We need a tendon-driven humanoid robot hand, built as a right and left pair, for labs doing two-armed grasping research. They handle ordinary tools and household things with it, so it has to work like ours: five digits, three joints in each, a thumb that comes across the palm, and a proper fist. Plan on 40 pairs a year. It lives indoors at room temperature, in the dry, and the labs do their own repairs with hand tools.

Size first. From wrist to middle fingertip I want at most 200 mm, and at most 110 mm across the palm without the thumb. Whatever sits behind the wrist must stay within 150 by 100 mm, and the whole thing within 400 mm from the arm's flange to the fingertip. Each hand should weigh under 1.1 kg. It bolts to an ISO 9409-1-50-4-M6 flange and should come off the arm without being taken apart. The rigs supply 5 V and 12 V, with 170 W for the pair, and a PC talks to each hand over USB. Students will plug things in wrongly, so make that hard to do.

As for strength: four curled fingers must carry a 6 kg bag across a room, pulling along the hand. Thumb and index finger must pinch with 2.7 N for a few seconds. Open hand to fist should take no more than a second. People will also tug at it. An open finger has to survive 16 N pushed backwards on its first link, or 33 N on its middle link, and the supply plug a 50 N pull.

# The design

**What the bag and the pinch ask of a tendon**

The 6 kg bag puts 58.9 N on four fingers, 14.7 N each. The strap lies in the crook of the middle joints, about 10 mm from the pin, and the return spring adds about 22 N mm. With the tendon about 6 mm from the pin there, it must hold (14.7 × 10 + 22) / 6 = 28 N for as long as the walk lasts.

The pinch is harder but short. On a straight index finger, the worst case, 2.75 N acts 86 mm from the knuckle: 236 N mm. A tendon 5.9 mm from the pin needs 40 N for that, and about 52 N once the spring and the other tendon passing the joint are counted.

**Where the drives go, and how many**

Eleven servo cases cover about 9,400 mm². A palm at the size limit offers roughly 11,000 mm², and it also needs knuckles, a thumb hinge and spools. So the servos go into a forearm behind a fixed wrist.

Fifteen joints don't need fifteen servos. In each finger the middle and end joints share a tendon: when one is stopped by an object, the other goes on closing, so the finger wraps round it. The price is that I can't command the end joint alone, nor know its exact angle. The thumb gets one servo per joint.

Opening by a second set of tendons would put 22 tubes through the wrist. The neck is 29 by 10 mm and takes two rows of 4 mm tubes, seven to a row at most. Eleven fit, so springs open the joints.

Large servos throughout (XM430, 82 g) would add 8 × 64 = 512 g over small ones and break the mass limit. I use eight XL330 (18 g) for the fingers and three XM430 for the thumb, which stands alone against the fingers. At a fifth of stall torque, which I take as sustainable, the thumb's tendons get 0.6 N m / 10.8 mm = 56 N.

The finger servos stand two by two on each side, horns outward. A single column of four per side would take 3 × 38 + 34 = 148 mm of height for the servos alone; the racks are 118 mm tall. The thumb servos lie between the racks and face the back.

**A drum of 6 mm, and what it does to a plastic servo**

An XL330 sustains about 0.104 N m. On a drum like the thumb's that is under 10 N of pull. On a 6 mm drum, with the line's centre at 3.4 mm, it is 31 N, just above the 28 N needed. At 103 rpm the line still runs at 37 mm/s. Stall would pull 153 N, so I limit the current to 0.8 A, or 83 N. The thumb servos are set to 30%, also 83 N.

That pull would hang on the end of a plastic output. So the spool ends in a journal that runs in an MR128 ball bearing, 2 mm beyond the tendon. The servo's own bush lies 8.5 mm the other way, so the bearing takes 67 N and the servo 16 N. The bearing sits in a bracket that hooks under the servo's case, so the two screws don't carry the pull alone.

A knuckle tendon enters the wrist plate 5 mm further in than its drum. Straight off the drum, over a run of about 17 mm, that would push the servo's shaft endwise with 83 × 5 / 17 = 24 N. A hardened 2 mm pin in the bracket turns the line instead. Pin and tube friction leave about three quarters of the pull: 62 N at the joint at the current limit.

From the plate to the knuckles or the thumb's hinge each tendon runs in a PTFE tube, 4 mm outside and 1 mm inside, seated only at its ends. The tube takes the tendon's pull as compression: 83 N / 11.8 mm² = 7 MPa, against about 10 MPa at yield. It will settle a little, so each servo finds its zero again at every start.

**Fingers, thumb and palm**

Links are 36, 27 and 31 mm long (33, 23 and 28 on the little finger), 17.5 mm wide and 12 or 13 mm deep, hinged on 2 mm steel dowels. Finger tendons run over off-centre hubs. A load on the pad has about twice the lever at the middle joint that it has at the end joint, so the shared tendon gets 4.8 mm at one and 2.6 mm at the other. A tendon that only passes a joint slides on the bare pin, where it disturbs the joint least.

Extension springs lie over the backs of the joints. The thumb's base swings 190°, which would stretch such a spring by about 17 mm on a 5 mm lever, so a torsion spring sits round its long pin.

The knuckles stand in a fan, splayed so that the tips come together in a fist; three of the fingers are also turned 2 or 3° about their length to keep the pads apart. The knuckle bar is two modules, each on a tenon and two screws into the palm. The back cover therefore carries nothing, and comes off to show the tubes.

If the arm tilts, the bag can pull sideways: 58.9 N × 122 mm = 7.2 N m where palm meets wrist. Four M4 screws in 8 mm inserts take it, the worst pulling about 245 N by my estimate. Its 9 mm washer spreads that to about 5 MPa.

**Making 40 pairs**

Moulds for some thirty shapes don't pay at this volume, and labs want to replace a broken link themselves. The structure is filament-printed PLA. It is stiff and prints cleanly, but softens near 60 °C, so the servos shut down at 55 °C. Links print on their backs, so the layers run along them, and the pin holes are drilled and reamed. The wrist, base, front panel and brackets are solid. Two more fits need cutting: the spool's journal is turned to 7.98 mm and the bracket's bearing seat bored to 11.96 mm.

Finger links, spools and brackets serve both hands, and the thumb uses the ordinary fingertip. One hand mould makes the soft polyurethane pad for all ten tips, which friction tape then covers. The palm pad is laser-cut foam.

**Power, assembly and getting it off the arm**

Inlet, two-pole switch and fused bus board sit on the front panel, which is wired on the bench. The 12 V outlets use a smaller plug family, so a 5 V servo's lead doesn't fit them. The panel is ribbed, with a stout ear on each side of the inlet, and the supply lead is tied to a lug on the base.

The finger racks are loaded with servos, spools and brackets and screwed under the wrist plate, and the thumb rack slides in between them. The tubes go into the plate, the hand is threaded down over them, and the tendons are knotted before tip pads and cover go on. The base bolts to the flange first, through steel sleeves, because PLA would creep under M6 preload. The finished hand then drops on and is held by four M3 screws from outside.

Changing a finger servo is the awkward job: its bracket and spool come off, then the thumb spools, and the thumb rack must be drawn out to reach its screws.

**Check against the brief**

The model doesn't yet have the finger latches that are called for below.

- Hand: 182 mm from wrist to padded tip and about 97 mm across the taped palm, against limits of 200 and 110 mm. Met.
- Digits: five, with three joints in each. The thumb's base turns to 55° past square to the palm, and so comes across it. Met.
- Behind the wrist: 128 mm across the brackets, 86 mm across the base's tie lugs, with no leads plugged in. Within 150 by 100 mm that is met, if the latches add no more than 10.8 mm a side. With the leads in it isn't shown: inlet and USB socket lie 67 mm apart, front to back, which leaves 33 mm for both plugs and the bends of their leads. Plugs short enough, or angled ones, must be chosen before release.
- Flange to fingertip: 352 mm of the 400. Met.
- Mass: about 0.95 kg a hand, estimated without tubes and leads, which should add less than 0.1 kg. That leaves about 0.05 kg for the four latches that the bag calls for: to be weighed with them in.
- Power: (8 × 0.81 A × 5 V) + (3 × 0.69 A × 12 V) = 57 W a hand at the current limits, 114 W a pair, where the rigs give 170 W. Met.
- Flange, and removal by four outside screws: met. The base has the standard's four M6 on a 50 mm circle, 31.5 mm pilot and 6 mm pin, and stays on the arm.
- USB: a bridge in the thumb-side rack joins the servo bus to the PC. Met.
- Wrong plugging: met. The inlet is keyed and a 5 V servo's lead doesn't fit a 12 V outlet. A loose thumb lead's servo end would fit a finger servo and put 12 V on it, and so would a finger lead pushed into a thumb servo's spare socket. So each thumb lead is bonded into its servo with epoxy, and an empty plug, bonded in the same way, closes the spare socket. Thumb servos sold for repairs come with both.
- Repairs with hand tools: to be tested, a finger servo first.
- Bag: missed for want of a latch. 28 N needed at the joint, 31 N sustained at the servo, and the friction between them helps to hold. To be tested: the margin is thin, and holds only for a pull along the hand that the four fingers share evenly. There are no brakes, so a servo that shuts down drops the load. Before release, each finger's outer-joint tendon must get a latch that holds the bag when its servo shuts down or loses power, and that opens by hand to free anyone caught in the grip. Still to be worked out are what the latch grips, how it lets the finger open in ordinary use, and how a hand frees it with up to 83 N on the tendon.
- Pinch: about 52 N needed at the knuckle and 50 N at the thumb's base, of the 62 N available at each. Met for seconds on paper, but the friction in pin and tube is assumed, so this is to be tested; the sustained 23 N wouldn't hold it on a straight finger.
- Fist: a knuckle's whole range takes about 0.45 s and the outer joints about 0.5 s, unloaded; 1 s is allowed. Met; pad clearance in the closed fist is to be tested.
- Finger pushed back: 33 N at the far end of the middle link is 2.1 N m at the knuckle, far beyond the tendon, so the printed stop takes it. With 6.1 mm of lever the stop sees about 340 N, and the pin presses on the fork's cheeks with 340 / (2 × 2.5 × 2) = 34 MPa. The stop meets on an edge, so this is to be tested. The 16 N case is milder.
- Plug pull of 50 N: to be tested.
- Weak spot: a lower tendon passes the upper bracket's screw with 0.9 mm to spare. I'd check it on every hand.

design.py (build123d, millimetres) builds the pieces and their assembly, and ends with product, the parts list, where each made piece names the folder of its shop programs. Its other words: bodies: what moves as one, the first standing still; joins: how the copies of a body hold; joints: a tree, each at 0 in the pose drawn; couples: gears, screws, belts and cables; springs: their two ends; cables: drawn only; order: each copy with the way it comes from, and how far; show: about six seconds of the product at work; stands: false if it is held, hung or bolted down; mounted: what a wall, door or bench holds; carries: the load of its use; yearly: how many are made in a year; spec: the ratings, loads, sizes and flows of such a product; drives: what moves each axis; tools: tool points with their payload. Part 1 of 4:

FILE: design.py
"""Tendon-driven robot hand, right and left: 15 joints and 11 forearm servos each."""

import math
from collections import defaultdict
from functools import cache
from itertools import accumulate

from build123d import *


# ---- Links. Each has its hinge on x, points along z, and closes toward -y, its palm side.
LINK_W, LINK_BACK_W = 17.5, 12.4  # across the palm face and across the back
FRONT, BACK = 5, 8  # from the hinge to the palm face and to the back
TIP_FRONT = 4
CHANNEL_W, CHANNEL_BACK, FRONT_WALL, NOSE_R = 4.6, 2.9, 2.4, 1.5  # tendon channel; a tendon leaves its front wall over a round nose
WALL_Y = FRONT_WALL - FRONT
DIP_WALL_Y, TIP_NOSE = -1.2, (-0.4, 3.4)  # these two noses keep the tendon near the end joint's pin
TONGUE_W, FORK_GAP, FORK_W = 9, 9.6, 14.6  # inner cheeks run between outer cheeks
CHEEK_R, FIN = 3.8, 5  # a cheek's fin is the stop of the open joint
# Hubs: radius in front of the pin, where the tendon lies, and behind it, where the spring lies. A load on the pad has about twice
# the lever at the middle joint that it has at the end joint, and so has their shared tendon
KNUCKLE_HUB, PIP_HUB, DIP_HUB, HUB_RIM = (5.5, 2.8), (4.3, 3.3), (2.1, 3.4), 0.4
LANE_W = 1.3  # beside a hub: a tendon that only passes the joint slides on the bare steel pin, and so hardly works against it
LANE_X, GROOVE_X = (LANE_W - CHANNEL_W) / 2, LANE_W / 2
PIN_D, PIN_L, PIN_TIGHT, PIN_FREE = 2, 18, 1.98, 2.1
KNURL_D, KNURL = 2.06, (2, 4)  # lies in the cheek that the pin enters by
MCP_RANGE, PIP_RANGE = (-15, 125), (0, 120)
MCP_GAP, PIP_GAP, DIP_GAP = 8.5, 9, 7.8  # from a hinge to the palm face of the link with the fork
MIDDLE_GAP, MIDDLE_TAB, TIP_GAP = 7.6, 5.5, 7  # and of the link with the tongue
MCP_SHOULDER, CORNER_CUT = 7.2, 1.2
KNOT_D, KNOT_BACK = 2.4, 13  # hole for the knuckle tendon's knot, from the next hinge
TIP_HOLE_D, TIP_HOLE_X, TIP_HOLE_Y = 2, 2.4, -1
PAD_W, PAD_FACE_W, PAD_T, PAD_OVER = 20.4, 10, 3.6, 1.6  # as taped: across its round end, across its face, thickness, beyond the tip
PAD_START, PAD_WIDEST, PAD_FLARE, PAD_TAPE = 8.4, 0, 3, 0.35  # its open end, its widest y, degrees that it widens toward the joint, the tape over it
TIP_PAD_MATERIAL, GLUE = "rubber", 0.05  # Shore 30 A
LENGTHS, LITTLE_LENGTHS = (36, 27, 31), (33, 23, 28)  # first link, middle link, tip

# ---- Return springs
# All are of music wire. free: between the eyes; tension: wound in, in N. Pull and the bend round the hub give 860 MPa of shear at most in a fist.
LONG = dict(d=4, wire=0.4, coils=42, free=22, rate=0.13, tension=0.7)  # knuckles, 1.2 to 3.5 N: 14 N mm on the open stop, where the finger weighs 10
STIFF = dict(d=4, wire=0.45, coils=30, free=19, rate=0.3, tension=0.5)  # middle joints, 1 to 4.8 N: twice as stiff for twice the lever, so that both outer joints shut alike
SOFT = dict(d=3.2, wire=0.35, coils=38, free=19, rate=0.17, tension=0.3)  # end joints and the thumb's knuckle, 0.6 to 2.6 N
SPRING_NECK, EYE_R = 2.6, 1.5
HOOK_LAND, PILOT_D, HOOK_DEPTH = 2.3, 1.6, 5.1  # plastic left beside a hook screw; its pilot hole
KNUCKLE_HOOK, FIRST_HOOK = (13, -12), (BACK, 16)  # hook screws, (y, z) from their hinge
KNUCKLE_BLOCK, HOOK_POCKET = (13, -3.7), 5.2  # y and z of the block behind a knuckle; the spring leaves its pocket through a slot in it
FAR_HOOK, NEAR_HOOK = 12.5, 8
THUMB_BASE_HOOK, THUMB_LINK_HOOK = (9.5, -11.5), (9, 11)
# The thumb base's spring gives 13 N mm on the open stop, 17 with the thumb flat and 29 shut; the straight thumb weighs 11.
TORSION_D, TORSION_WIRE, TORSION_COILS, TORSION_Z = 7.5, 0.6, 12, (11.4, 19.1)
TORSION_PRELOAD = 155  # degrees past the open thumb
TORSION_OVERHANG = 3  # its upper leg bears on the edge of the thumb's keel, and runs on past it

# ---- Palm. Its origin is the middle of its base, level with the deepest line of its hollow face.
PALM_W, PALM_H = 95, 78
PALM_HOLLOW_R, PALM_HOLLOW_X = 280, 20
ARCH_R, ARCH_X, BAR_H = 150, 10, 8  # the knuckle bar is the top of the arch
PALM_HEEL = ((-PALM_W / 2, 27), (-32, 0))
PALM_CORNER_R = (40, 14, 20, 5, 12)  # heel, heel, under the thumb, index side, little side
FRONT_EDGE_R, BACK_EDGE_R = 4, 3
PALM_WALL, PALM_SIDE, PALM_FLOOR = 3, 3.5, 7
COVER = Pos(0, 16.3, 40) * Rot(0, 0, 4) * Rot(10, 0, 0)  # the cover's inner face, y outward
COVER_CROWN, COVER_R = 7.5, 300
HEEL_START, HEEL_R, HEEL_DIMPLES = -16, 70, [(x, 2.6, -35) for x in (-28, 28)]  # the crown rolls off toward the wrist; a stepped blind hole in each corner
COVER_SCREWS = [(-39, 8), (-34, -21), (39, 15), (29, -21)]
COVER_SEAT, COVER_BOSS_D, COVER_PILOT = 4, 7.5, 1.2
COVER_HOLE_D, COVER_PLAY = 3.1, 0.4  # ISO 273 coarse; more room each way for the bosses that don't locate the cover
BAR_SCREWS, BAR_GRIP = [(-0.5, 3.5), (-42.3, -0.5), (-4.5, 13), (24.5, 13.7)], 4  # all four go into the palm, so the cover carries nothing
BAR_BOSS, BAR_BOSS_H = 3.4, 9  # round each screw's insert
BAR_KEYS, KEY_H, KEY_WALL = {"inner": ((17, 26), (3.2, 8.5)), "outer": ((-28, -19), (0.6, 5.6))}, 5, 2  # x and y of the tenon that locates each module
COVER_GAP = 0.4  # under the bar, so that the cover lifts off its bosses
BAR_SPLIT = ((-4, 8), (-0.5, 10))  # the seam between the two knuckle modules jogs round their screws
LAYER_STEPS = 0.08  # room for the printed steps on the arch under the knuckle modules
MODULES = {"inner": ("middle", "index"), "outer": ("ring", "little")}
KNUCKLE_H = 8  # from the bar to the hinge
KNUCKLES = {  # hinge, splay, turn about the finger's length: the splay brings the tips together in a fist, and the turn keeps their pads apart
    "index": ((36, 2.4, 84), 4, 3),
    "middle": ((12, 3, 86), 0, 0),
    "ring": ((-13.5, 1, 84), -6, -2),
    "little": ((-38, -2.8, 78.5), -10, -2),
}
KNUCKLE_BORES = {"mcp": (1, -1.5, 21), "pip": (-1.8, 3.6, 15)}  # x and y where each tendon leaves the bar, and its lean toward the palm side
PALM_PAD_T, PALM_PAD_INSET, PALM_PAD_NOTCH, PALM_PAD_MATERIAL = 3, 4.5, (26, 41.5), "foam"
TAPE_BANDS = {"lower": (0.5, 19, 0.8), "middle": (19, 45, 1.3), "upper": (45, 71, 0.9)}  # from, to, thickness as wound
TAPE_LAP, TAPE_FOLD = 4, (7, 9, 0.15)  # onto the back cover; half width, length and depth of the gore between a tip's two folds

# ---- Thumb
CMC_AT, CMC_RANGE, CMC_PIN_L = (38, -6), (-45, 145), 36
THUMB_MCP_RANGE, THUMB_TWIST = (0, 90), 45
THUMB_BASE_L, THUMB_LINK_L, THUMB_MCP_Z = 36, 30, 25.5
THUMB_ROOT, THUMB_LINK_START = 9, 8
LUG_R, CMC_HUB_R, CMC_RIM, MANDREL_D = 4.5, 4.9, 0.6, 5.2
CMC_GUIDE, CMC_GUIDE_R = (2, -2.6), 1  # along and across the lug's stem: a rib holds the two passing tendons to the pin
PALM_LUGS = [(5.5, 8.5), (19.5, 33.5), (36.8, 39.8)]
THUMB_LUGS = [(8.8, 11), (33.8, 36.5)]
THUMB_STEP_Z, THUMB_KEEL_W = 19.5, 9
THUMB_BORES = {"cmc": (28.5, 27.5), "mcp": (32, 31.1), "ip": (32, 23.9)}  # x and z in the palm's face
THUMB_BORE_ANGLE, THUMB_BLOCK_X, GROOVE_H = 30, 17, 1.6
THUMB_FAN = {"cmc": 0, "mcp": -8, "ip": 8}  # degrees that each seat rises, so that walls stay between them
THUMB_KNOT, THUMB_KNOT_D = (13, -4.6), 1.2

# ---- Tendons run in PTFE tubes that sit in seats at both ends
# A tube takes its tendon's pull on a wall of 11.8 mm2: 7 MPa at the servos' current limit, and 2.6 under the payload. PTFE yields at 10.
TENDON_D, TUBE_D, BORE_D, LEAD_D = 0.8, 4, 2, 1.3  # the tube's bore is 1
SEAT_D, SEAT_LEAD = TUBE_D + 0.1, 0.3  # prints a little under size, and so grips its tube
THROAT_D, THROAT_L = 1.2, 1.5  # nearly the whole end face of a tube bears round this drilled throat
TUBE_R = 13  # of each bend
NECK_W, NECK_D, NECK_Y = 29, 10, 11  # opening from wrist to palm
SPIGOT_WALL, SPIGOT_H = 1.4, 2

# ---- Four screws hold the palm on the wrist. The payload's 7.2 N m pull one with 245 N: 1.9 MPa round its insert, 5.1 under its washer.
# All can be tightened or undone on the strung hand. The front two go up into the palm: with the front panel drawn out, a key reaches them through
# the wrist plate. The rear two go down into the wrist: with the back cover off, a straight key reaches them past the knuckles
FRONT_NECK_SCREWS, REAR_NECK_SCREWS, REAR_LEAN = [(-20.5, 6), (20.5, 8)], [(-20.5, 15.5), (20.5, 18)], 4  # x and y of each washer; degrees toward the back
LONG_INSERT, NECK_BOSS_H, DRIVER_D = (4, 8), 13, 4  # thread and length; the key's holes in the wrist plate
ROOF_BOSS_D, ROOF_BOSS_H = 9.6, 1.6  # under the wrist's roof, round each rear screw's insert
WASHER_D, WASHER_T = 9, 0.8

# ---- Forearm. Its origin is the middle of the base's underside.
ARM_W, ARM_D, ARM_R = 117, 70, 6
BASE_T, RACK_H = 8, 118
PLATE_T, WRIST_H = 8, 36
RACK_TOP = BASE_T + RACK_H
PLATE_TOP = RACK_TOP + PLATE_T
PALM = Pos(-3.5, -24, PLATE_TOP + WRIST_H)
WRIST_TOP_W, WRIST_TOP_D, WRIST_TOP_AT = 54, 23, (-5.5, -11.5)
WRIST_RIM, WRIST_BLEND, WRIST_WALL, WRIST_ROOF = 5, 5, 2.4, 7
SKIRT_W, SKIRT_H, SKIRT_ENDS = 1.8, 3.5, (51.5, -22)
WRIST_SCREWS, WRIST_SEAT, WRIST_FRONT_SCREW = [(-38, 25), (38, 25)], 6, (0, -27.5)
SCALLOP_W, SCALLOP_H = 10, 1.2  # in the plate's front edge; the front screw's washer lies at its end
RACK_IN, RACK_OUT, RACK_D, RACK_WALL, RACK_BEAM = 27.5, 45, 68, 2.5, 5
PLATE_SCREWS = [(38, -26), (38, 12)]  # into each rack
FOOT_T, FOOT_SCREW_X = 4, 40.5  # each rack reaches down over the base's front and back edge
TONGUE_L, TONGUE_H, FIT = 36, 2, 0.2  # racks stand in grooves of base and plate
TONGUE_SHIFT = 4  # the lower tongues are off centre, so the forearm fits its base one way round
TRUSS_X, TRUSS_H, TRUSS_BAR, TRUSS_R = (33, 42), 28, 2, 0.6
PANEL_T, EAR_X, EAR_H, EAR_PILOT, PANEL_SCREW_X = 2.4, 36.5, 5, 6.5, 32.5
STOUT_EAR_X, STOUT_EAR_Z, STOUT_EAR_H, STOUT_EAR_T, STOUT_SCREW_X, STOUT_BOSS = 35.5, 19, 11, 4, 32, 5  # beside the inlet, for the supply plug's pull
RIB_W, RIB_DEEP, FRAME_TOP, CROSS_RIBS = 3, 6, 46, ((BASE_T + FIT, 11), (36, 41))  # behind the panel: a frame round inlet and switch
TIE_LUG, TIE_SLOT = (12, 8, 5), (4.4, 2)  # on the base, for a 3.6 mm cable tie round each outside lead
SLOT_W, SLOT_DEEP = 1.8, 1.3  # notches in the plate's edge, one over each tendon
# Where a tendon enters the plate: in from the edge, behind the front and the rear column of spools, and the seat's lean. The lower one passes the upper spool
# with 1.4 mm to spare, and its bracket's screw with 0.9. Each seat points along its tendon, so that this turns only on its guide pin and inside its tube.
FINGER_ENTRIES = {"mcp": (3.5, (8.5, 5.5), 35), "pip": (5, (15, 14.5), 10)}
THUMB_ENTRY_IN, THUMB_ENTRY_LEAN, PLATE_SEAT_AT = 4.5, 10, 2.5
PLATE_WINDOWS = [((0, 7), (48, 17)), ((0, -17), (38, 10)), ((37.5, -7), (9, 26)), ((-37.5, -7), (9, 26))]
FLANGE_PCD, FLANGE_HOLE, FLANGE_PILOT, FLANGE_PIN = 50, 6.6, 31.5, 6  # ISO 9409-1-50-4-M6
PILOT_H, PILOT_PLAY, PILOT_BORE, DOWEL_L = 4, 0.1, 22, 10
SLEEVE_D, SLEEVE_L, SLEEVE_HEAD = 9, 5, (13, 1.5)  # steel takes the flange bolts' preload
SWITCH_AT, INLET_AT, BRIDGE_AT = (-7.5, 24), (17, 25), (7, 24.5)
LEAD_WINDOW = (-17, 40)  # through a rack's inner wall
USB_WINDOW = (11, 13)  # passes a micro-USB plug's grip of 8.5 x 10.6

# ---- Servos: horn on z, the case's face at z = 0, the longer end toward -y. drum, groove: the spool's radius under the tendon, and the tendon's
# height over the horn. limit: the share of the stall current that each is set to, a pull of 83 N on both
SMALL = dict(w=20, l=34, h=23, axis=9.5, horn_d=16, horn_h=3, boss=(4.6, 1.8), pcd=12, holes=4, mount=(16, 30), screw=2, case_hole=PILOT_D, horn_hole=PILOT_D, drum=3, groove=4, spool=20, stall=0.52, limit=0.54, rpm=103)  # XL330-M288
LARGE = dict(w=28.5, l=46.5, h=34, axis=11.25, horn_d=20.5, horn_h=2, boss=(8, 2), pcd=16, holes=8, mount=(22, 40), screw=2.5, case_hole=2.5, horn_hole=2, drum=10.4, groove=1.5, spool=24.4, stall=3.0, limit=0.3, rpm=77)  # XM430-W210
SERVO_PITCH, SERVO_COLUMNS = 38, (-21, 6)
SERVO_ROWS = [RACK_TOP - RACK_BEAM - FIT - SMALL["axis"] - k * SERVO_PITCH for k in range(2)]
SERVO_FACE = RACK_IN + RACK_WALL + SMALL["h"]
THUMB_SERVO_FACE, THUMB_SERVO_ROWS = 27.6, (109.5, 78.5, 47.5)
THUMB_SERVO_X = LARGE["l"] / 2 - LARGE["axis"]
THUMB_WALL_Y = THUMB_SERVO_FACE - LARGE["h"]
SPOOL_GAP = 0.3  # to the servo's case
SPOOL_FLOOR, SPOOL_H = 2.2, 3.4  # over the horn: a thumb spool's screw seats and its outer face
SPOOL_WALL, DRUM_W, SPOOL_EYE, ANCHOR_D = 1.2, 1.2, 3.6, 1  # a finger spool's cap over the horn, its drum's width, the hole in its middle and the one through its drum
SMALL_SOCKET, LARGE_SOCKET = (-8.5, -17.5), (5.5, -19)
PLUG_L, PLUG_W, PLUG_H, PLUG_IN, PLUG_PITCH, PLUG_GRIP = 8.4, 3.2, 6.5, 4.5, 2.5, 0.04  # JST EH, 3 poles
SOCKET_L, SOCKET_W, HEADER_H = 10, 4.8, 6
THUMB_PLUG_L, THUMB_PITCH, THUMB_HEADER_SIZE = 6.8, 2, (8, 5.3, 6.8)  # JST PA, 3 poles, for the board's 12 V outlets: a 5 V servo's EH plug doesn't go in
BRIDGE_L, BRIDGE_W, BRIDGE_H = 48, 18, 14.9  # U2D2
TIE_W, TIE_T = 2.5, 1

# ---- A bracket on each finger servo carries the spool's outer end in a ball bearing, 2 mm from the tendon; the servo's own bush lies 8.5 mm
# the other way. Of 83 N at the current limit the bearing takes 67 and the servo 16, and of the steady 31 N the servo takes 6. The tendon leaves
# square to the spool's axis and turns toward the plate on a steel guide pin, so the bracket takes the thrust
BEARING_BORE, BEARING_D, BEARING_W, RACE_D = 8, 12, 2.5, 9.2  # MR128, and its inner ring
JOURNAL_D, BEARING_SEAT_D, JOURNAL_LEAD = BEARING_BORE - 0.02, BEARING_D - 0.04, 0.3  # the journal is turned, and slides in the bearing; the seat is bored, and grips it
GUIDE_Y, GUIDE_KNURL = 7, (0.4, 2.4)  # the pin's height over the spool's axis; its knurl lies in one of the bracket's legs
BRACKET_FACE_T, BRACKET_STEP, BRACKET_FOOT, BRACKET_HEEL = 0.9, 1, 2.4, 2  # over the bearing; from that face down to the legs; thickness of foot and heel; depth of the heel
LEG_X, LEG_D, LEG_TOE, SPINE_W, SPINE_TOP = 7.5, 5.5, 2.5, 11, 12  # the legs' inner faces, their depth and their flare; the spine's width and where its slope begins

# ---- Bus board, on the inside of the front panel
BOARD_W, BOARD_H, BOARD_T, BOARD_R = 46, 70, 1.6, 2
BOARD_Z, BOARD_BOSS, BOARD_PILOT, BOARD_HOLE_D = 86, 4, 5.2, 2.2
BOARD_HOLES = [(x, y) for x in (-19, 19) for y in (-31, 31)]
FINGER_HEADERS = [(x, y) for x in (-17, 17) for y in (-19, -7, 5, 17)]
THUMB_HEADERS, BRIDGE_HEADER = [(0, 20), (0, 13), (0, 6)], (0, 28)
TERMINAL_AT, TERMINAL_PITCH, TERMINAL_SIZE, TERMINAL_WIRE_Z = (0, -28), 5.08, (15.2, 9.8, 13.8), 4.5

# ---- Screws: standard (none for those that form their thread in plastic), thread, length, head's diameter and height, key.
# Machine screws get a drop of a threadlocker that suits plastics.
SCREWS = {
    "Hook screw": (None, 2, 5, 3.8, 2, 1.5),
    "Knuckle hook screw": (None, 2, 5, 3.8, 1.3, 1.5),
    "Mounting screw": (None, 2, 6, 3.8, 2, 1.5),
    "Panel screw": (None, 2, 8, 3.8, 2, 1.5),
    "Finger servo screw": (None, 2, 8, 3.8, 2, 1.5),
    "Thumb spool screw": ("ISO4762", 2, 4, 3.8, 2, 1.5),  # the horn takes 2 mm at most
    "Knuckle screw": ("ISO4762", 2.5, 8, 4.5, 2.5, 2),
    "Thumb servo screw": ("ISO4762", 2.5, 6, 4.5, 2.5, 2),
    "Cover screw": ("ISO7380", 2.5, 6, 4.7, 1.4, 1.5),
    "Frame screw": ("ISO4762", 3, 8, 5.5, 3, 2.5),
    "Wrist screw": ("ISO4762", 4, 12, 7, 4, 3),
}
SUNK_SCREW = (2, 4, 3.8, 1, 1.5)  # holds a finger spool, flush under the tendon; the horn takes 3 mm at most
WASHER_SCREW = (4, 16, 7, 4, 3)  # with a captive washer

HAND_AT = {"right": (0, 0, PILOT_H), "left": (-160, 45, PILOT_H)}
OPEN, BENT, ARCHED, HOOKED, CURLED = 13, 25, 31, 42, 60
KNUCKLE_OPEN, KNUCKLE_BENT = 7, 45
POSE = {
    "right": dict(index=(KNUCKLE_OPEN, ARCHED), middle=(KNUCKLE_OPEN, BENT), ring=(KNUCKLE_OPEN, OPEN), little=(KNUCKLE_OPEN, OPEN), thumb=(56, 32, ARCHED)),
    "left": dict(index=(KNUCKLE_BENT, CURLED), middle=(KNUCKLE_OPEN, BENT), ring=(KNUCKLE_OPEN, OPEN), little=(KNUCKLE_OPEN, OPEN), thumb=(57, 59, HOOKED)),
}

X, Y, Z = Vector(1, 0, 0), Vector(0, 1, 0), Vector(0, 0, 1)
FROM_BELOW = (Align.CENTER, Align.CENTER, Align.MIN)
FROM_ABOVE = (Align.CENTER, Align.CENTER, Align.MAX)


# ======== Features that many pieces share ========


def sin(degrees):
    return math.sin(math.radians(degrees))


def cos(degrees):
    return math.cos(math.radians(degrees))


def tan(degrees):
    return math.tan(math.radians(degrees))


def facing(at, way):
    """A place at a point, its z along way."""
    return Location(Plane(at, z_dir=way))


def point(place, *at):
    return (place * Pos(*at)).position


def heading(place, *way):
    return point(place, *way) - place.position


def block(x, y, z, mode=Mode.ADD, at=Location()):
    """A box between two values on each axis."""
    with Locations(at * Pos(*[sum(span) / 2 for span in (x, y, z)])):
        Box(*[abs(span[1] - span[0]) for span in (x, y, z)], mode=mode)


def bore(places, d, depth, lead=0.0):
    """Flat-bottomed holes down -z of each place, with a lead-in."""
    with Locations(*places):
        Cylinder(d / 2, depth, align=FROM_ABOVE, mode=Mode.SUBTRACT)
        if lead:
            Cone(d / 2, d / 2 + lead, lead, align=FROM_ABOVE, mode=Mode.SUBTRACT)


def counterbore(places, d, head_d, grip, clear=30):
    """Screw holes; each place is the face that the head bears on."""
    with Locations(*places):
        Cylinder(d / 2, grip, align=FROM_ABOVE, mode=Mode.SUBTRACT)
        Cylinder(head_d / 2, clear, align=FROM_BELOW, mode=Mode.SUBTRACT)


def tube_seat(place, bore_l, seat_l, mouth):
    """A tube ends at the place, and its tendon goes on along +z. The seat widens at its mouth, that far below."""
    seat, throat, wide = SEAT_D / 2, THROAT_D / 2, SEAT_D / 2 + SEAT_LEAD
    profile = outline(Plane.XZ, (0, -seat_l), (wide, -seat_l), (wide, -mouth), (seat, 2 * SEAT_LEAD - mouth), (seat, 0), (throat, 0), (throat, THROAT_L), (BORE_D / 2, THROAT_L + 1), (BORE_D / 2, bore_l), (0, bore_l))
    revolve(place * profile, Axis(place.position, heading(place, 0, 0, 1)), mode=Mode.SUBTRACT)


def outline(plane, *corners):
    with BuildSketch(plane) as sketch:
        with BuildLine():
            Polyline(*corners, close=True)
        make_face()
    return sketch.sketch


def lanes(profile, inner_w, outer_w, at=Location(), mode=Mode.ADD):
    """A side profile, extruded between two widths on both sides of a link."""
    for way in (1, -1):
        extrude(at * Pos(way * inner_w / 2, 0, 0) * profile, (outer_w - inner_w) / 2, dir=heading(at, way, 0, 0), mode=mode)


def mirrored(part):
    with BuildPart() as other:
        add(part)
        mirror(about=Plane.YZ, mode=Mode.REPLACE)
    return other.part


def taut(a, b, r, way, step=25):
    """Where a line from a to b lies on a hub of radius r at the origin, going round it anticlockwise (way 1) or clockwise (-1)."""
    start, end = (math.degrees(math.atan2(p[1], p[0])) for p in (a, b))
    leave_a, leave_b = (math.degrees(math.acos(r / math.hypot(*p))) for p in (a, b))
    wrap = (way * (end - start)) % 360 - leave_a - leave_b
    count = max(round(wrap / step), 1)
    turns = [] if wrap <= 0 else [wrap / 2] if wrap < step else [wrap * k / count for k in range(count + 1)]
    return [(r * cos(start + way * (leave_a + t)), r * sin(start + way * (leave_a + t))) for t in turns]


def flexed(p, angle):
    """A point (y, z) of a link, seen from the link before it."""
    return p[0] * cos(angle) - p[1] * sin(angle), p[0] * sin(angle) + p[1] * cos(angle)


# ======== Fingers and thumb ========


def link_section(z):
    with BuildSketch(Plane.XY.offset(z)) as section:
        with BuildLine():
            Polyline((0, -FRONT), (LINK_W / 2, -FRONT), (LINK_W / 2, -1))
            TangentArc((LINK_W / 2, -1), (LINK_BACK_W / 2, BACK), tangent=(0, 1))
            Line((LINK_BACK_W / 2, BACK), (0, BACK))
            mirror(about=Plane.YZ)
        make_face()
    return section.sketch


def cheek(root, fin=FIN):
    """Round in front of the pin, with a fin behind it."""
    heel = (-CHEEK_R * cos(70), -CHEEK_R * sin(70))
    with BuildSketch(Plane.YZ) as profile:
        with BuildLine():
            Polyline(heel, (BACK - 3.5, -fin), (BACK, -fin), (BACK, root), (-CHEEK_R, root), (-CHEEK_R, 0))
            TangentArc((-CHEEK_R, 0), heel, tangent=(0, -1))
        make_face()
    return profile.sketch


def shoulder(gap, stop, flexion):
    """What faces the other link's cheeks: a stop at the back, and a slope that clears them when shut."""
    return outline(Plane.YZ, (BACK, stop), (-FRONT + (gap - stop) * tan(180 - flexion), stop), (-FRONT, gap), (BACK, gap))


def fork(at, gap, stop=FIN, fin=FIN, flexion=PIP_RANGE[1]):
    lanes(cheek(gap, fin), FORK_GAP, FORK_W, at)
    lanes(shoulder(gap, stop, flexion), 0, FORK_GAP, at)
    for way in (1, -1):  # the corners beside the cheeks are cut off
        corner = outline(Plane.XZ, (way * FORK_W / 2, gap), (way * LINK_W / 2, gap), (way * LINK_W / 2, gap + CORNER_CUT))
        extrude(at * corner, BACK, both=True, mode=Mode.SUBTRACT)


def hub_circle(front, back):
    """A hub's centre, on y, and the radius of its groove."""
    return (back - front) / 2, (front + back) / 2


def hub(size, at=Location(), lane=0.0):
    y, r = hub_circle(*size)
    centre, left, right = at * Pos(0, y, 0), lane - CHANNEL_W / 2, CHANNEL_W / 2
    with BuildSketch(centre * Plane.XY) as groove:
        with BuildLine():
            Polyline((left, r + HUB_RIM), (left, 0), (right, 0), (right, r + HUB_RIM))
            ThreePointArc((right, r + HUB_RIM), (lane / 2, r), (left, r + HUB_RIM))
        make_face()
    revolve(groove.sketch, Axis(centre.position, heading(at, 1, 0, 0)))


def pin_hole(at, d, width):
    bore([at * facing(way * X * width / 2, way * X) for way in (1, -1)], d, width / 2, lead=0.3)


def hook_place(y, z):
    return facing((0, y, z), Y)


def front_wall(noses, outside, at=Location()):
    """The channel's palm-side wall, rounded at the corners (y, z) that a tendon bears on."""
    with BuildSketch(Plane.YZ) as wall:
        with BuildLine():
            Polyline(*noses, *outside, close=True)
        make_face()
        fillet([wall.vertices().sort_by_distance((*nose, 0))[0] for nose in noses], NOSE_R)
    lanes(wall.sketch, 0, CHANNEL_W, at)


def channel(length, first_hook, last_hook, near, far):
    """The tendon channel, open to the back wherever a spring lies, and the pilots of the hook screws."""
    half = (-CHANNEL_W / 2, CHANNEL_W / 2)
    block(half, (-FRONT, CHANNEL_BACK), (-BACK, length + BACK), Mode.SUBTRACT)
    block(half, (0, BACK), (-BACK, first_hook - HOOK_LAND), Mode.SUBTRACT)
    block(half, (0, BACK), (last_hook + HOOK_LAND, length + BACK), Mode.SUBTRACT)
    front_wall((near, far), ((-FRONT, far[1]), (-FRONT, near[1])))
    bore([hook_place(BACK, z) for z in {first_hook, last_hook}], PILOT_D, HOOK_DEPTH)


def knot_hole(z):
    """A tendon is tied round the palm-side wall between this hole and that wall's far edge."""
    bore([facing((0, -FRONT, z), -Y)], KNOT_D, FRONT_WALL)


def far_end(length):
    return Pos(0, 0, length) * Rot(0, 180, 0)


def first_link(length):
    knuckle_fin = (KNUCKLE_H + BACK * sin(MCP_RANGE[0])) / cos(MCP_RANGE[0])
    with BuildPart() as link:
        extrude(link_section(MCP_GAP), length - MCP_GAP - PIP_GAP, dir=Z)
        fork(Location(), MCP_GAP, MCP_SHOULDER, knuckle_fin, MCP_RANGE[1])
        fork(far_end(length), PIP_GAP)
        extrude(link_section(-BACK), length + 2 * BACK, dir=Z, mode=Mode.INTERSECT)
        channel(length, FIRST_HOOK[1], length - FAR_HOOK, (WALL_Y, MCP_GAP), (WALL_Y, length - PIP_GAP))
        knot_hole(length - KNOT_BACK)
        pin_hole(Location(), PIN_TIGHT, FORK_W)
        pin_hole(far_end(length), PIN_TIGHT, FORK_W)
    return link.part


def middle_link(length):
    with BuildPart() as link:
        extrude(link_section(MIDDLE_GAP), length - MIDDLE_GAP - DIP_GAP, dir=Z)
        lanes(cheek(MIDDLE_GAP), 0, TONGUE_W)
        lanes(shoulder(MIDDLE_GAP, FIN, PIP_RANGE[1]), TONGUE_W, LINK_W + 1)
        block((-TONGUE_W / 2, TONGUE_W / 2), (-FRONT, 0), (MIDDLE_TAB, MIDDLE_GAP))
        fork(far_end(length), DIP_GAP)
        extrude(link_section(-BACK), length + 2 * BACK, dir=Z, mode=Mode.INTERSECT)
        channel(length, NEAR_HOOK, length - NEAR_HOOK, (WALL_Y, MIDDLE_TAB), (DIP_WALL_Y, length - DIP_GAP))
        hub(PIP_HUB)
        pin_hole(Location(), PIN_FREE, TONGUE_W)
        pin_hole(far_end(length), PIN_TIGHT, FORK_W)
    return link.part


def tip_outline(y, width, top, lean=0):
    """Straight sides and a round end, seen from the palm side."""
    r = width / 2
    flare = (top - r - FIN) * tan(lean)
    with BuildSketch(Plane.XZ.offset(-y)) as shape:
        with BuildLine():
            Polyline((-r, top - r), (-r - flare, FIN), (r + flare, FIN), (r, top - r))
            ThreePointArc((r, top - r), (0, top), (-r, top - r))
        make_face()
    return shape.sketch


def tip_body(length, grow=0.0):
    with BuildPart() as body:
        extrude(tip_outline(-TIP_FRONT - grow, LINK_W + 2 * grow, length + grow), TIP_FRONT + BACK + grow, dir=Y)
        front, back = body.faces().sort_by(Axis.Y)[0], body.faces().sort_by(Axis.Y)[-1]
        fillet(front.edges().sort_by(Axis.Z)[1:], 3 + grow)
        if not grow:
            chamfer(back.edges().sort_by(Axis.Z)[1:], 1)
    return body.part


def fingertip(length):
    half = (-CHANNEL_W / 2, CHANNEL_W / 2)
    relief = outline(Plane.YZ, (-TIP_FRONT, TIP_GAP), (-TIP_FRONT, FIN), (-TIP_FRONT + (TIP_GAP - FIN) * tan(180 - PIP_RANGE[1]), FIN))
    with BuildPart() as tip:
        add(tip_body(length))
        lanes(relief, 0, LINK_W, mode=Mode.SUBTRACT)
        lanes(cheek(TIP_GAP + 1), 0, TONGUE_W)
        block(half, (-FRONT, BACK), (-BACK, TIP_GAP + 1), Mode.SUBTRACT)
        block(half, (CHANNEL_BACK, BACK), (0, FAR_HOOK - HOOK_LAND), Mode.SUBTRACT)
        block((-TIP_HOLE_X - 1.2, TIP_HOLE_X + 1.2), (TIP_HOLE_Y - 1.4, TIP_HOLE_Y + 1.4), (FAR_HOOK, length - 5), Mode.SUBTRACT)
        block(half, (TIP_HOLE_Y - 1.4, CHANNEL_BACK), (0, FAR_HOOK + HOOK_LAND), Mode.SUBTRACT)
        bore([Pos(x, TIP_HOLE_Y, length) for x in (-TIP_HOLE_X, TIP_HOLE_X)], TIP_HOLE_D, 6)
        block((-TIP_HOLE_X, TIP_HOLE_X), (TIP_HOLE_Y - 0.7, TIP_HOLE_Y + 0.7), (length - 2, length), Mode.SUBTRACT)  # the tendon's loop lies in this notch
        bore([hook_place(BACK, FAR_HOOK)], PILOT_D, HOOK_DEPTH)
        front_wall([TIP_NOSE], [(TIP_NOSE[0], TIP_GAP), (TIP_HOLE_Y - 1.4, FAR_HOOK - 1), (-TIP_FRONT, FAR_HOOK - 1), (-TIP_FRONT, TIP_GAP + 1), (TIP_NOSE[0] - FRONT_WALL, TIP_NOSE[1])])
        hub(DIP_HUB)
        pin_hole(Location(), PIN_FREE, TONGUE_W)
    return tip.part


def tip_cap(length, inset, back):
    """The faceted outside of a padded tip, less an inset, as far round the flanks as y = back."""
    top, face = length + PAD_OVER - inset, -TIP_FRONT - PAD_T
    rows = [(face + inset, PAD_FACE_W - inset, top - 5 + inset / 2), (inset / 2 - TIP_FRONT, PAD_W - 2 - 2 * inset, top - 1), (PAD_WIDEST, PAD_W - 2 * inset, top), (BACK - 2.5, PAD_W - 1.2 - 2 * inset, top - 0.7)]
    with BuildPart() as cap:
        loft([tip_outline(*row, PAD_FLARE) for row in rows if row[0] <= back], ruled=True)
    return cap.part


def open_end():
    """Sloped, so that the padded tip shuts without meeting the link before it."""
    face, slope = -TIP_FRONT - PAD_T - 1, (PAD_T + 1) / tan(180 - PIP_RANGE[1])
    lanes(outline(Plane.YZ, (face, 0), (face, PAD_START + slope), (-TIP_FRONT, PAD_START), (BACK, PAD_START), (BACK, 0)), 0, 2 * PAD_W, mode=Mode.SUBTRACT)


def make_tip_pad():
    """One soft pad fits all five tips; it is built on the little finger's."""
    with BuildPart() as pad:
        add(tip_cap(LITTLE_LENGTHS[2], PAD_TAPE + GLUE, PAD_WIDEST))
        open_end()
        add(tip_body(LITTLE_LENGTHS[2], GLUE), mode=Mode.SUBTRACT)
    return pad.part


def make_tip_tape(length):
    """Friction tape over the pad, folded over the tip's end and stuck to its flanks."""
    (half, long, deep), top = TAPE_FOLD, length + PAD_OVER
    with BuildPart() as gore:
        extrude(outline(Plane.XZ.offset(1 - PAD_WIDEST), (0, top + 1), (-half, top - long), (half, top - long)), PAD_W, dir=-Y)
        add(tip_cap(length, deep, PAD_WIDEST), mode=Mode.SUBTRACT)
    with BuildPart() as wrap:
        add(tip_cap(length, 0, BACK))
        add(gore.part, mode=Mode.SUBTRACT)
        add(tip_cap(length, PAD_TAPE, PAD_WIDEST), mode=Mode.SUBTRACT)
        open_end()
        add(tip_body(length, GLUE), mode=Mode.SUBTRACT)
    return wrap.part


def make_first_link():
    return first_link(LENGTHS[0])


def make_middle_link():
    return middle_link(LENGTHS[1])


def make_fingertip():
    return fingertip(LENGTHS[2])


def make_little_first_link():
    return first_link(LITTLE_LENGTHS[0])


def make_little_middle_link():
    return middle_link(LITTLE_LENGTHS[1])


def make_little_fingertip():
    return fingertip(LITTLE_LENGTHS[2])


THUMB_MCP = Location(Plane((THUMB_BASE_L, 0, THUMB_MCP_Z), x_dir=-Y, z_dir=X))  # on the thumb's base, whose hinge is z
TWIST = Rot(0, 0, THUMB_TWIST)
THUMB_KNOT_BORE = facing((THUMB_ROOT, THUMB_KNOT[1], THUMB_BORES["cmc"][1]), -X)  # too small for the knot behind it to pull through
THUMB_WAYS = {"mcp": ((THUMB_ROOT, 1.8, THUMB_BORES["mcp"][1]), (THUMB_BASE_L - 10, -GROOVE_X, THUMB_MCP_Z + 3.4)), "ip": ((THUMB_ROOT, 1.8, THUMB_BORES["ip"][1]), (THUMB_BASE_L - 10, -LANE_X, THUMB_MCP_Z - 2.6))}


@cache
def make_right_thumb_base():
    end, top, sole = THUMB_BASE_L, THUMB_LUGS[1][1], THUMB_LUGS[0][0]
    nose, keel = THUMB_MCP_Z - THUMB_STEP_Z, THUMB_MCP_Z - THUMB_BASE_HOOK[0]
    with BuildPart() as base:
        with BuildSketch(Plane.XZ):  # the body tapers from the long hinge to the fork
            with BuildLine():
                Polyline((end, THUMB_STEP_Z), (THUMB_ROOT, THUMB_STEP_Z), (THUMB_ROOT, top), (THUMB_ROOT + 3, top))
                Spline((THUMB_ROOT + 3, top), (end - 11, THUMB_MCP_Z + 6.8), (end, THUMB_MCP_Z + nose), tangents=((1, 0), (1, 0)))
                ThreePointArc((end, THUMB_MCP_Z + nose), (end + nose, THUMB_MCP_Z), (end, THUMB_STEP_Z))
            make_face()
        extrude(amount=FORK_W / 2, both=True)
        with BuildSketch(Plane.XZ):  # the keel takes the torsion spring's leg and the hook screw
            with BuildLine():
                Polyline((end - 16, keel), (end - FIN, keel), (end - FIN, THUMB_STEP_Z), (THUMB_ROOT, THUMB_STEP_Z), (THUMB_ROOT, sole), (THUMB_ROOT + 3, sole))
                Spline((THUMB_ROOT + 3, sole), (end - 16, keel), tangents=((1, 0), (1, 0.3)))
            make_face()
        extrude(amount=THUMB_KEEL_W / 2, both=True)
        for (low, high), width in zip(THUMB_LUGS, (THUMB_KEEL_W, FORK_W)):
            with BuildSketch(Plane.XY.offset(low)):
                Circle(LUG_R)
                Polygon((0, -LUG_R), (THUMB_ROOT, -width / 2), (THUMB_ROOT, width / 2), (0, LUG_R), align=None)
            extrude(amount=high - low)
        with Locations((0, 0, THUMB_LUGS[0][1])):
            Cylinder(MANDREL_D / 2, PALM_LUGS[1][0] - THUMB_LUGS[0][1] - 0.4, align=FROM_BELOW)
        block((-FORK_GAP / 2, FORK_GAP / 2), (-12, 12), (-FIN, 12), Mode.SUBTRACT, THUMB_MCP)
        block((-CHANNEL_W / 2, CHANNEL_W / 2), (-12, 12), (THUMB_BASE_HOOK[1] + HOOK_LAND, 0), Mode.SUBTRACT, THUMB_MCP)
        for a, b in THUMB_WAYS.values():
            way = Vector(b) - Vector(a)
            bore([facing(Vector(a) - way * 0.02, -way)], KNOT_D, way.length + 3)
        bore([facing((THUMB_KNOT[0], -FORK_W / 2, THUMB_BORES["cmc"][1]), -Y)], 4.4, 4.2)
        bore([THUMB_KNOT_BORE], THUMB_KNOT_D, THUMB_KNOT[0] - THUMB_ROOT)
        bore([THUMB_MCP * hook_place(*THUMB_BASE_HOOK)], PILOT_D, HOOK_DEPTH)
        pin_hole(THUMB_MCP, PIN_TIGHT, FORK_W)
        bore([Pos(0, 0, top)], PIN_FREE, top, lead=0.3)
    return base.part


def make_left_thumb_base():
    return mirrored(make_right_thumb_base())


@cache
def make_right_thumb_link():
    """Built about its outer hinge's directions; the inner hinge is turned back by the twist."""
    inner, length, half = TWIST.inverse(), THUMB_LINK_L, (-CHANNEL_W / 2, CHANNEL_W / 2)
    (hook_y, hook_z), edge = THUMB_LINK_HOOK, length - DIP_GAP
    with BuildPart() as link:
        extrude(link_section(THUMB_LINK_START), length - THUMB_LINK_START - DIP_GAP, dir=Z)
        fork(far_end(length), DIP_GAP)
        extrude(link_section(0), length + BACK, dir=Z, mode=Mode.INTERSECT)
        lanes(cheek(THUMB_LINK_START + 2), CHANNEL_W, TONGUE_W, inner)
        block((-3.5, 3.5), (4, hook_y), (hook_z - HOOK_LAND, hook_z + 4), at=inner)
        block((-3.5, 3.5), (hook_y, hook_y + 2), (0, hook_z + 4), Mode.SUBTRACT, inner)
        block(half, (CHANNEL_BACK, hook_y + 2), (0, hook_z - HOOK_LAND), Mode.SUBTRACT, inner)
        block(half, (-CHEEK_R, CHANNEL_BACK), (0, hook_z + 1), Mode.SUBTRACT, inner)
        block(half, (WALL_Y, CHANNEL_BACK), (hook_z, length), Mode.SUBTRACT)
        block(half, (-FRONT, 0), (edge - 2 * NOSE_R, length), Mode.SUBTRACT)
        front_wall([(WALL_Y, edge)], [(-FRONT, edge), (-FRONT, edge - 2 * NOSE_R), (WALL_Y, edge - 2 * NOSE_R)])
        front_wall([(WALL_Y, THUMB_LINK_START)], [(WALL_Y, hook_z + 1), (0.5 - FRONT, hook_z + 1), (0.5 - FRONT, THUMB_LINK_START)], inner)
        block(half, (0, BACK), (length - NEAR_HOOK + HOOK_LAND, length), Mode.SUBTRACT)
        bore([hook_place(BACK, length - NEAR_HOOK)], PILOT_D, HOOK_DEPTH)
        bore([inner * hook_place(hook_y, hook_z)], PILOT_D, HOOK_DEPTH)
        knot_hole(length - KNOT_BACK + 1)
        hub(PIP_HUB, inner, LANE_W)
        pin_hole(inner, PIN_FREE, TONGUE_W)
        pin_hole(far_end(length), PIN_TIGHT, FORK_W)
    return link.part


def make_left_thumb_link():
    return mirrored(make_right_thumb_link())


def wire(points, d, sides):
    """Spring wire through the points; its round section is a polygon"""
    rings, across = [], Vector(0.1, 0.7, 0.7)
    for k, p in enumerate(points):
        along = (points[min(k + 1, len(points) - 1)] - points[max(k - 1, 0)]).normalized()
        across = (across - along * across.dot(along)).normalized()
        rings.append([p + (across * cos(360 * n / sides) + along.cross(across) * sin(360 * n / sides)) * d / 2 for n in range(sides)])
    rails = [Edge.make_spline(list(rail), parameters=list(range(len(points)))) for rail in zip(*rings)]
    skin = [Face.make_surface_from_curves(a, b) for a, b in zip(rails, rails[1:] + rails[:1])]
    with BuildPart() as spring:
        add(Solid(Shell(skin + [Face(Wire.make_polygon(ring)) for ring in (rings[0], rings[-1])])))
    return spring.part


def eye_on(hook, size):
    return hook[0] + size["wire"] / 2 + 0.02, hook[1]


def return_spring(size, hook, next_hook, hub_size, angle):
    """An extension spring from eye to eye over the back of a joint that stands at that angle."""
    r, turned = (size["d"] - size["wire"]) / 2, Rot(angle, 0, 0)
    a, b = eye_on(hook, size), eye_on(next_hook, size)
    knee_a, knee_b = (a[0], a[1] + SPRING_NECK), flexed((b[0], b[1] - SPRING_NECK), angle)
    spine = Wire.make_polygon([(0, *p) for p in (knee_a, *taut(knee_a, knee_b, hub_size[1] + HUB_RIM + size["d"] / 2, 1, 4), knee_b)], close=False)
    skip_a = 0.2 + r * tan((spine % 0).get_angle(Z))
    skip_b = 0.2 + r * tan((spine % 1).get_angle(heading(turned, 0, 0, 1)))
    coil, steps = [], 6 * size["coils"]
    for k in range(steps + 1):
        t = (skip_a + (spine.length - skip_a - skip_b) * k / steps) / spine.length
        coil.append(spine @ t + (X * cos(60 * k) + (spine % t).cross(X) * sin(60 * k)) * r)
    eye = [(EYE_R * cos(t), EYE_R * sin(t)) for t in range(60, 361, 30)] + [(EYE_R + (r - EYE_R) * k / 3, 0.7 * k) for k in (1, 2, 3)]
    first = [Vector(x, a[0], a[1] + z) for x, z in eye]
    last = [point(turned, x, b[0], b[1] - z) for x, z in eye[::-1]]
    return wire(first + coil[1:-1] + last, size["wire"], 6)


LINK_HOOKS = (BACK, -FAR_HOOK), (BACK, NEAR_HOOK)


def make_knuckle_spring(angle):
    return return_spring(LONG, KNUCKLE_HOOK, FIRST_HOOK, KNUCKLE_HUB, angle)


def make_middle_spring(angle):
    return return_spring(STIFF, *LINK_HOOKS, PIP_HUB, angle)


def make_finger_spring(angle):
    return return_spring(SOFT, *LINK_HOOKS, DIP_HUB, angle)


def make_thumb_spring(angle):
    return return_spring(SOFT, THUMB_BASE_HOOK, THUMB_LINK_HOOK, PIP_HUB, angle)


def torsion_legs(angle):
    """The coil's radius, where the two legs leave it, in degrees round the hinge from the palm's x, and their tips."""
    r, touch = (TORSION_D - TORSION_WIRE) / 2, TORSION_WIRE / 2 + 0.02
    on_palm = (-11.2, palm_face(CMC_AT[0] - 11.2) - CMC_AT[1] - touch - 0.1)
    edge = flexed((THUMB_ROOT, -THUMB_KEEL_W / 2), -angle)
    start = math.degrees(math.atan2(on_palm[1], on_palm[0]) - math.acos(r / math.hypot(*on_palm)))
    end = math.degrees(math.atan2(edge[1], edge[0]) + math.acos((r + touch) / math.hypot(*edge)))
    on_thumb = flexed((r, -math.sqrt(math.hypot(*edge) ** 2 - (r + touch) ** 2) - TORSION_OVERHANG), end)
    return r, start, end, Vector(*on_palm, TORSION_Z[0]), Vector(*on_thumb, TORSION_Z[1])


def make_torsion_spring(side):
    """Round the thumb's long pin; it is wound tighter as the thumb comes across the palm."""
    r, start, end, on_palm, on_thumb = torsion_legs(POSE[side]["thumb"][0])
    turn = (start - end) % 360 + 360 * TORSION_COILS
    steps = round(turn / 45)
    coil = [Vector(r * cos(start - turn * k / steps), r * sin(start - turn * k / steps), TORSION_Z[0] + (TORSION_Z[1] - TORSION_Z[0]) * k / steps) for k in range(steps + 1)]
    lower = [on_palm + (coil[0] - on_palm) * k / 6 for k in range(6)]
    upper = [coil[-1] + (on_thumb - coil[-1]) * k / 6 for k in range(1, 7)]
    spring = wire(lower + coil + upper, TORSION_WIRE, 8)
    return spring if side == "right" else mirrored(spring)


# ======== Palm ========

ARCH_AT = (ARCH_X, PALM_H - ARCH_R)
CMC = Pos(*CMC_AT, 0)
STEM = Rot(0, 0, 180 - sum(CMC_RANGE) / 2)  # the lugs point back between the thumb's two end positions


def palm_face(x):
    return math.sqrt(PALM_HOLLOW_R**2 - (x - PALM_HOLLOW_X) ** 2) - PALM_HOLLOW_R


def bar_seam(x):
    return ARCH_AT[1] + math.sqrt((ARCH_R - BAR_H) ** 2 - (x - ARCH_X) ** 2)

def palm_outline(grow=0.0):
    with BuildSketch(Plane.XZ.offset(20)) as shape:
        Polygon(*PALM_HEEL, (PALM_W / 2, 0), (PALM_W / 2, 100), (-PALM_W / 2, 100), align=None)
        with Locations(ARCH_AT):
            Circle(ARCH_R, mode=Mode.INTERSECT)
        for (x, z), r in zip((*PALM_HEEL, (PALM_W / 2, 0), (PALM_W / 2, PALM_H), (-PALM_W / 2, PALM_H)), PALM_CORNER_R):
            fillet(shape.vertices().sort_by_distance((x, z, 0))[0], r)
        if grow:
            offset(amount=grow)
    return shape.sketch


def hollow_face(out, mode):
    """All that lies before the palm's face, when that face is moved out by so much."""
    with Locations((PALM_HOLLOW_X, -PALM_HOLLOW_R, -10)):
        Cylinder(PALM_HOLLOW_R - out, 110, align=FROM_BELOW, mode=mode)


def under_bar(mode, lift=0.0):
    with Locations(Pos(ARCH_AT[0], 0, ARCH_AT[1]) * Rot(90, 0, 0)):
        Cylinder(ARCH_R - BAR_H + lift, 100, mode=mode)


def behind_seam(mode, lift=0.0):
    block((-70, 70), (lift, 40), (-60, 60), mode, COVER)


def hand_blank(grow, out):
    with BuildPart() as blank:
        extrude(palm_outline(grow), 60, dir=Y)
        hollow_face(out, Mode.SUBTRACT)
        fillet(blank.faces().sort_by(Axis.Y)[0].edges(), FRONT_EDGE_R + grow)
    return blank.part


@cache
def palm_skin(grow=0.0, out=0.0):
    """Palm, cover and knuckle bar as one body: hollow in front, crowned behind, thicker toward the wrist."""
    with BuildPart() as skin:
        add(hand_blank(grow, out))
        with Locations(COVER * Pos(0, COVER_CROWN - COVER_R, 0)):
            Cylinder(COVER_R + grow, 200, mode=Mode.INTERSECT)
        fillet(skin.faces().sort_by(Axis.Y)[-1].edges(), BACK_EDGE_R + grow)
    return skin.part


def knuckle(finger):
    at, splay, turn = KNUCKLES[finger]
    return Pos(*at) * Rot(0, splay, 0) * Rot(0, 0, turn)


def knuckle_seat(finger, joint):
    x, y, lean = KNUCKLE_BORES[joint]
    return knuckle(finger) * Pos(x, y, -KNUCKLE_H) * Rot(lean, 0, 0) * Pos(0, 0, -4)


def thumb_seat(joint):
    x, z = THUMB_BORES[joint]
    return facing((x, 0, z), (cos(THUMB_BORE_ANGLE), -sin(THUMB_BORE_ANGLE), tan(THUMB_FAN[joint]))) * Pos(0, 0, -6.5)


def cover_screw(x, z, y):
    return COVER * facing((x, y, z), Y)


def bar_insert(x, y):
    """Square to the arch, just under the seam."""
    return facing((x, y, bar_seam(x)), (x - ARCH_X, 0, bar_seam(x) - ARCH_AT[1])) * Pos(0, 0, -0.2)


def neck_inserts():
    return [facing((x, y, 0), -Z) for x, y in FRONT_NECK_SCREWS]


def front_neck_screws():
    return [PALM * at * Pos(0, 0, WRIST_ROOF) for at in neck_inserts()]


def rear_neck_screws():
    return [PALM * Pos(x, y, PALM_FLOOR) * Rot(-REAR_LEAN, 0, 0) for x, y in REAR_NECK_SCREWS]


def roof_inserts():
    """In line with the rear screws, and just under the wrist's top."""
    return [at * Pos(0, 0, -PALM_FLOOR - SEAT_LEAD) for at in rear_neck_screws()]


def long_insert_holes(spots):
    bore(spots, LONG_INSERT[0] + 1, LONG_INSERT[1] + 2)


def bar_boss(x, y, grow=0.0, mode=Mode.ADD):
    """A rib from the palm's front wall round a knuckle screw's insert, which leans with the arch."""
    low, lean = bar_seam(x) - BAR_BOSS_H, (ARCH_X - x) / (ARCH_R - BAR_H) * BAR_BOSS_H / 2
    block((x - BAR_BOSS + min(lean, 0) - grow, x + BAR_BOSS + max(lean, 0) + grow), (palm_face(x) + PALM_WALL / 2, y + BAR_BOSS + grow), (low - grow, 90), mode)


def bar_key(half, grow=0.0, mode=Mode.ADD):
    (x0, x1), (y0, y1) = BAR_KEYS[half]
    seam = bar_seam((x0 + x1) / 2)
    block((x0 - grow, x1 + grow), (y0 - grow, y1 + grow), (seam - KEY_H - grow, seam + BAR_H / 2), mode)


@cache
def make_right_palm():
    stem = CMC * STEM
    with BuildPart() as head:  # the two rear bosses reach back into pockets of the cover
        for x, y in BAR_SCREWS:
            bar_boss(x, y)
        for half in BAR_KEYS:
            bar_key(half, KEY_WALL + FIT)
        under_bar(Mode.INTERSECT)
    with BuildPart() as room:
        extrude(palm_outline(-PALM_SIDE), 60, dir=Y)
        hollow_face(-PALM_WALL, Mode.SUBTRACT)
        block((-60, 60), (-20, 40), (0, PALM_FLOOR), Mode.SUBTRACT)
        block((THUMB_BLOCK_X, 60), (-20, 40), (0, PALM_LUGS[2][1] + PALM_WALL), Mode.SUBTRACT)
        for way in (1, -1):  # round the wrist screws' inserts
            block((way * (NECK_W / 2 + 1), way * 60), (-20, 40), (0, NECK_BOSS_H), Mode.SUBTRACT)
        for x, z in COVER_SCREWS:  # each boss fills the room between its screw and the nearest walls
            at, side, boss = cover_screw(x, z, 0).position, math.copysign(1, x), COVER_BOSS_D / 2 + 1
            block((at.X - side * boss, side * 60), (-20, 40), (at.Z - boss if z > 0 else 0, at.Z + boss), Mode.SUBTRACT)
    with BuildPart() as palm:
        add(palm_skin())
        under_bar(Mode.INTERSECT)
        behind_seam(Mode.SUBTRACT)
        add(room.part, mode=Mode.SUBTRACT)
        add(head.part & palm_skin())
        for half in BAR_KEYS:
            bar_key(half, FIT, Mode.SUBTRACT)
        bore([knuckle_seat(finger, joint) for finger in KNUCKLES for joint in KNUCKLE_BORES], TUBE_D + 0.6, 12)  # room for the tubes under the bar
        block((-2, 40), (-20, FORK_W / 2 + 0.3), (PALM_LUGS[0][1], PALM_LUGS[2][1] + 0.2), Mode.SUBTRACT, CMC * Rot(0, 0, -CMC_RANGE[0]))
        for low, high in PALM_LUGS:
            block((0, 12), (-LUG_R, LUG_R), (low, high), at=stem)
            with Locations(CMC * Pos(0, 0, low)):
                Cylinder(LUG_R, high - low, align=FROM_BELOW)
        with Locations(CMC * Pos(0, 0, THUMB_BORES["cmc"][1])):  # the base tendon's hub
            Cylinder(CMC_HUB_R + CMC_RIM, THUMB_BORES["mcp"][1] - THUMB_BORES["ip"][1])
        for joint, (x, z) in THUMB_BORES.items():
            with BuildSketch(Plane.XY.offset(z - GROOVE_H / 2)):
                with Locations((CMC_AT[0] - 4, CMC_AT[1] - 1.5)):
                    Rectangle(22, 2 * (1.5 - CMC_AT[1]))
                if joint == "cmc":
                    with Locations(CMC_AT):
                        Circle(CMC_HUB_R, mode=Mode.SUBTRACT)
                else:  # the other two tendons slide on the bare pin
                    with Locations(stem * Pos(CMC_GUIDE[0] - CMC_GUIDE_R, CMC_GUIDE[1] + CMC_GUIDE_R)):
                        RectangleRounded(4 * LUG_R, LUG_R, CMC_GUIDE_R, align=(Align.MIN, Align.MAX), mode=Mode.SUBTRACT)
            extrude(amount=GROOVE_H, mode=Mode.SUBTRACT)
            tube_seat(thumb_seat(joint), 8, 14, 5)
            block((x - 3.6, x), (-0.5, 1.2), (z - BORE_D / 2 - 0.1, z + BORE_D / 2 + 0.1), Mode.SUBTRACT)  # blunts the bore's lip
        bore([CMC * Pos(0, 0, PALM_LUGS[2][1])], PIN_TIGHT, PALM_LUGS[2][1], lead=0.3)
        with BuildSketch():
            with Locations((0, NECK_Y)):
                RectangleRounded(NECK_W, NECK_D, 2)
        extrude(amount=PALM_FLOOR, mode=Mode.SUBTRACT)
        with BuildSketch():
            with Locations((0, NECK_Y)):
                RectangleRounded(NECK_W + 2 * (SPIGOT_WALL + FIT), NECK_D + 2 * (SPIGOT_WALL + FIT), 2 + SPIGOT_WALL)
        extrude(amount=SPIGOT_H + 0.3, mode=Mode.SUBTRACT)
        with Locations(*[cover_screw(x, z, -1) for x, z in COVER_SCREWS]):
            Cylinder(COVER_BOSS_D / 2, 1 + COVER_PILOT, align=FROM_BELOW)
        bore([cover_screw(x, z, COVER_PILOT) for x, z in COVER_SCREWS], 3.5, 7)
        long_insert_holes(neck_inserts())
        for screw in rear_neck_screws():  # each head lies in a pocket that is open to the back
            at, half = PALM.inverse() * screw, WASHER_D / 2 + FIT
            side = math.copysign(1, at.position.X)
            block((-side * (half + 1), side * half), (-half, WASHER_D), (0, PALM_LUGS[2][1]), Mode.SUBTRACT, at)
            bore([at], 4.5, PALM_FLOOR + 1)
        bore([bar_insert(x, y) * Pos(0, 0, 1) for x, y in BAR_SCREWS], 3.5, 7.5)
    return palm.part


@cache
def make_right_back_cover():
    """Built on its flat inner face. One of the palm's bosses locates it, the farthest clocks it in a slot, and the other two stand free."""
    upper, pilot, far, lower = COVER_SCREWS
    pocket, diagonal = COVER_BOSS_D + 2 * FIT, math.degrees(math.atan2(far[1] - pilot[1], far[0] - pilot[0]))
    with BuildPart() as blank:
        add(palm_skin())
        under_bar(Mode.INTERSECT, -COVER_GAP)
        behind_seam(Mode.INTERSECT)
        for x, y in BAR_SCREWS[2:]:
            bar_boss(x, y, COVER_GAP, Mode.SUBTRACT)
    with BuildSketch(Plane.XY.offset(HEEL_START)) as over_crown:
        Rectangle(1.2 * PALM_W, 2 * COVER_CROWN, align=(Align.CENTER, Align.MIN))
        with Locations((0, COVER_CROWN + GLUE - COVER_R)):
            Circle(COVER_R, mode=Mode.SUBTRACT)
    with BuildPart() as cover:
        add(COVER.inverse() * blank.part)
        revolve(over_crown.sketch, Axis((0, COVER_CROWN - HEEL_R, HEEL_START), -X), 30, mode=Mode.SUBTRACT)
        counterbore([facing(at, Y) for at in HEEL_DIMPLES], 1.6, 3.6, 1.4)
        counterbore([facing((x, COVER_SEAT, z), Y) for x, z in COVER_SCREWS], COVER_HOLE_D, 5.3, COVER_SEAT)
        with BuildSketch(Plane.XZ):
            with Locations(pilot):
                Circle(pocket / 2)
            with Locations(far):
                SlotCenterToCenter(2 * COVER_PLAY, pocket, rotation=diagonal)
            with Locations(upper, lower):
                Circle(pocket / 2 + COVER_PLAY)
        extrude(amount=-COVER_PILOT, mode=Mode.SUBTRACT)
        chamfer(cover.edges(Select.LAST).group_by(Axis.Y)[0], 0.3)
    return cover.part


def bar_screw(x, y):
    return bar_insert(x, y) * Pos(0, 0, BAR_GRIP)
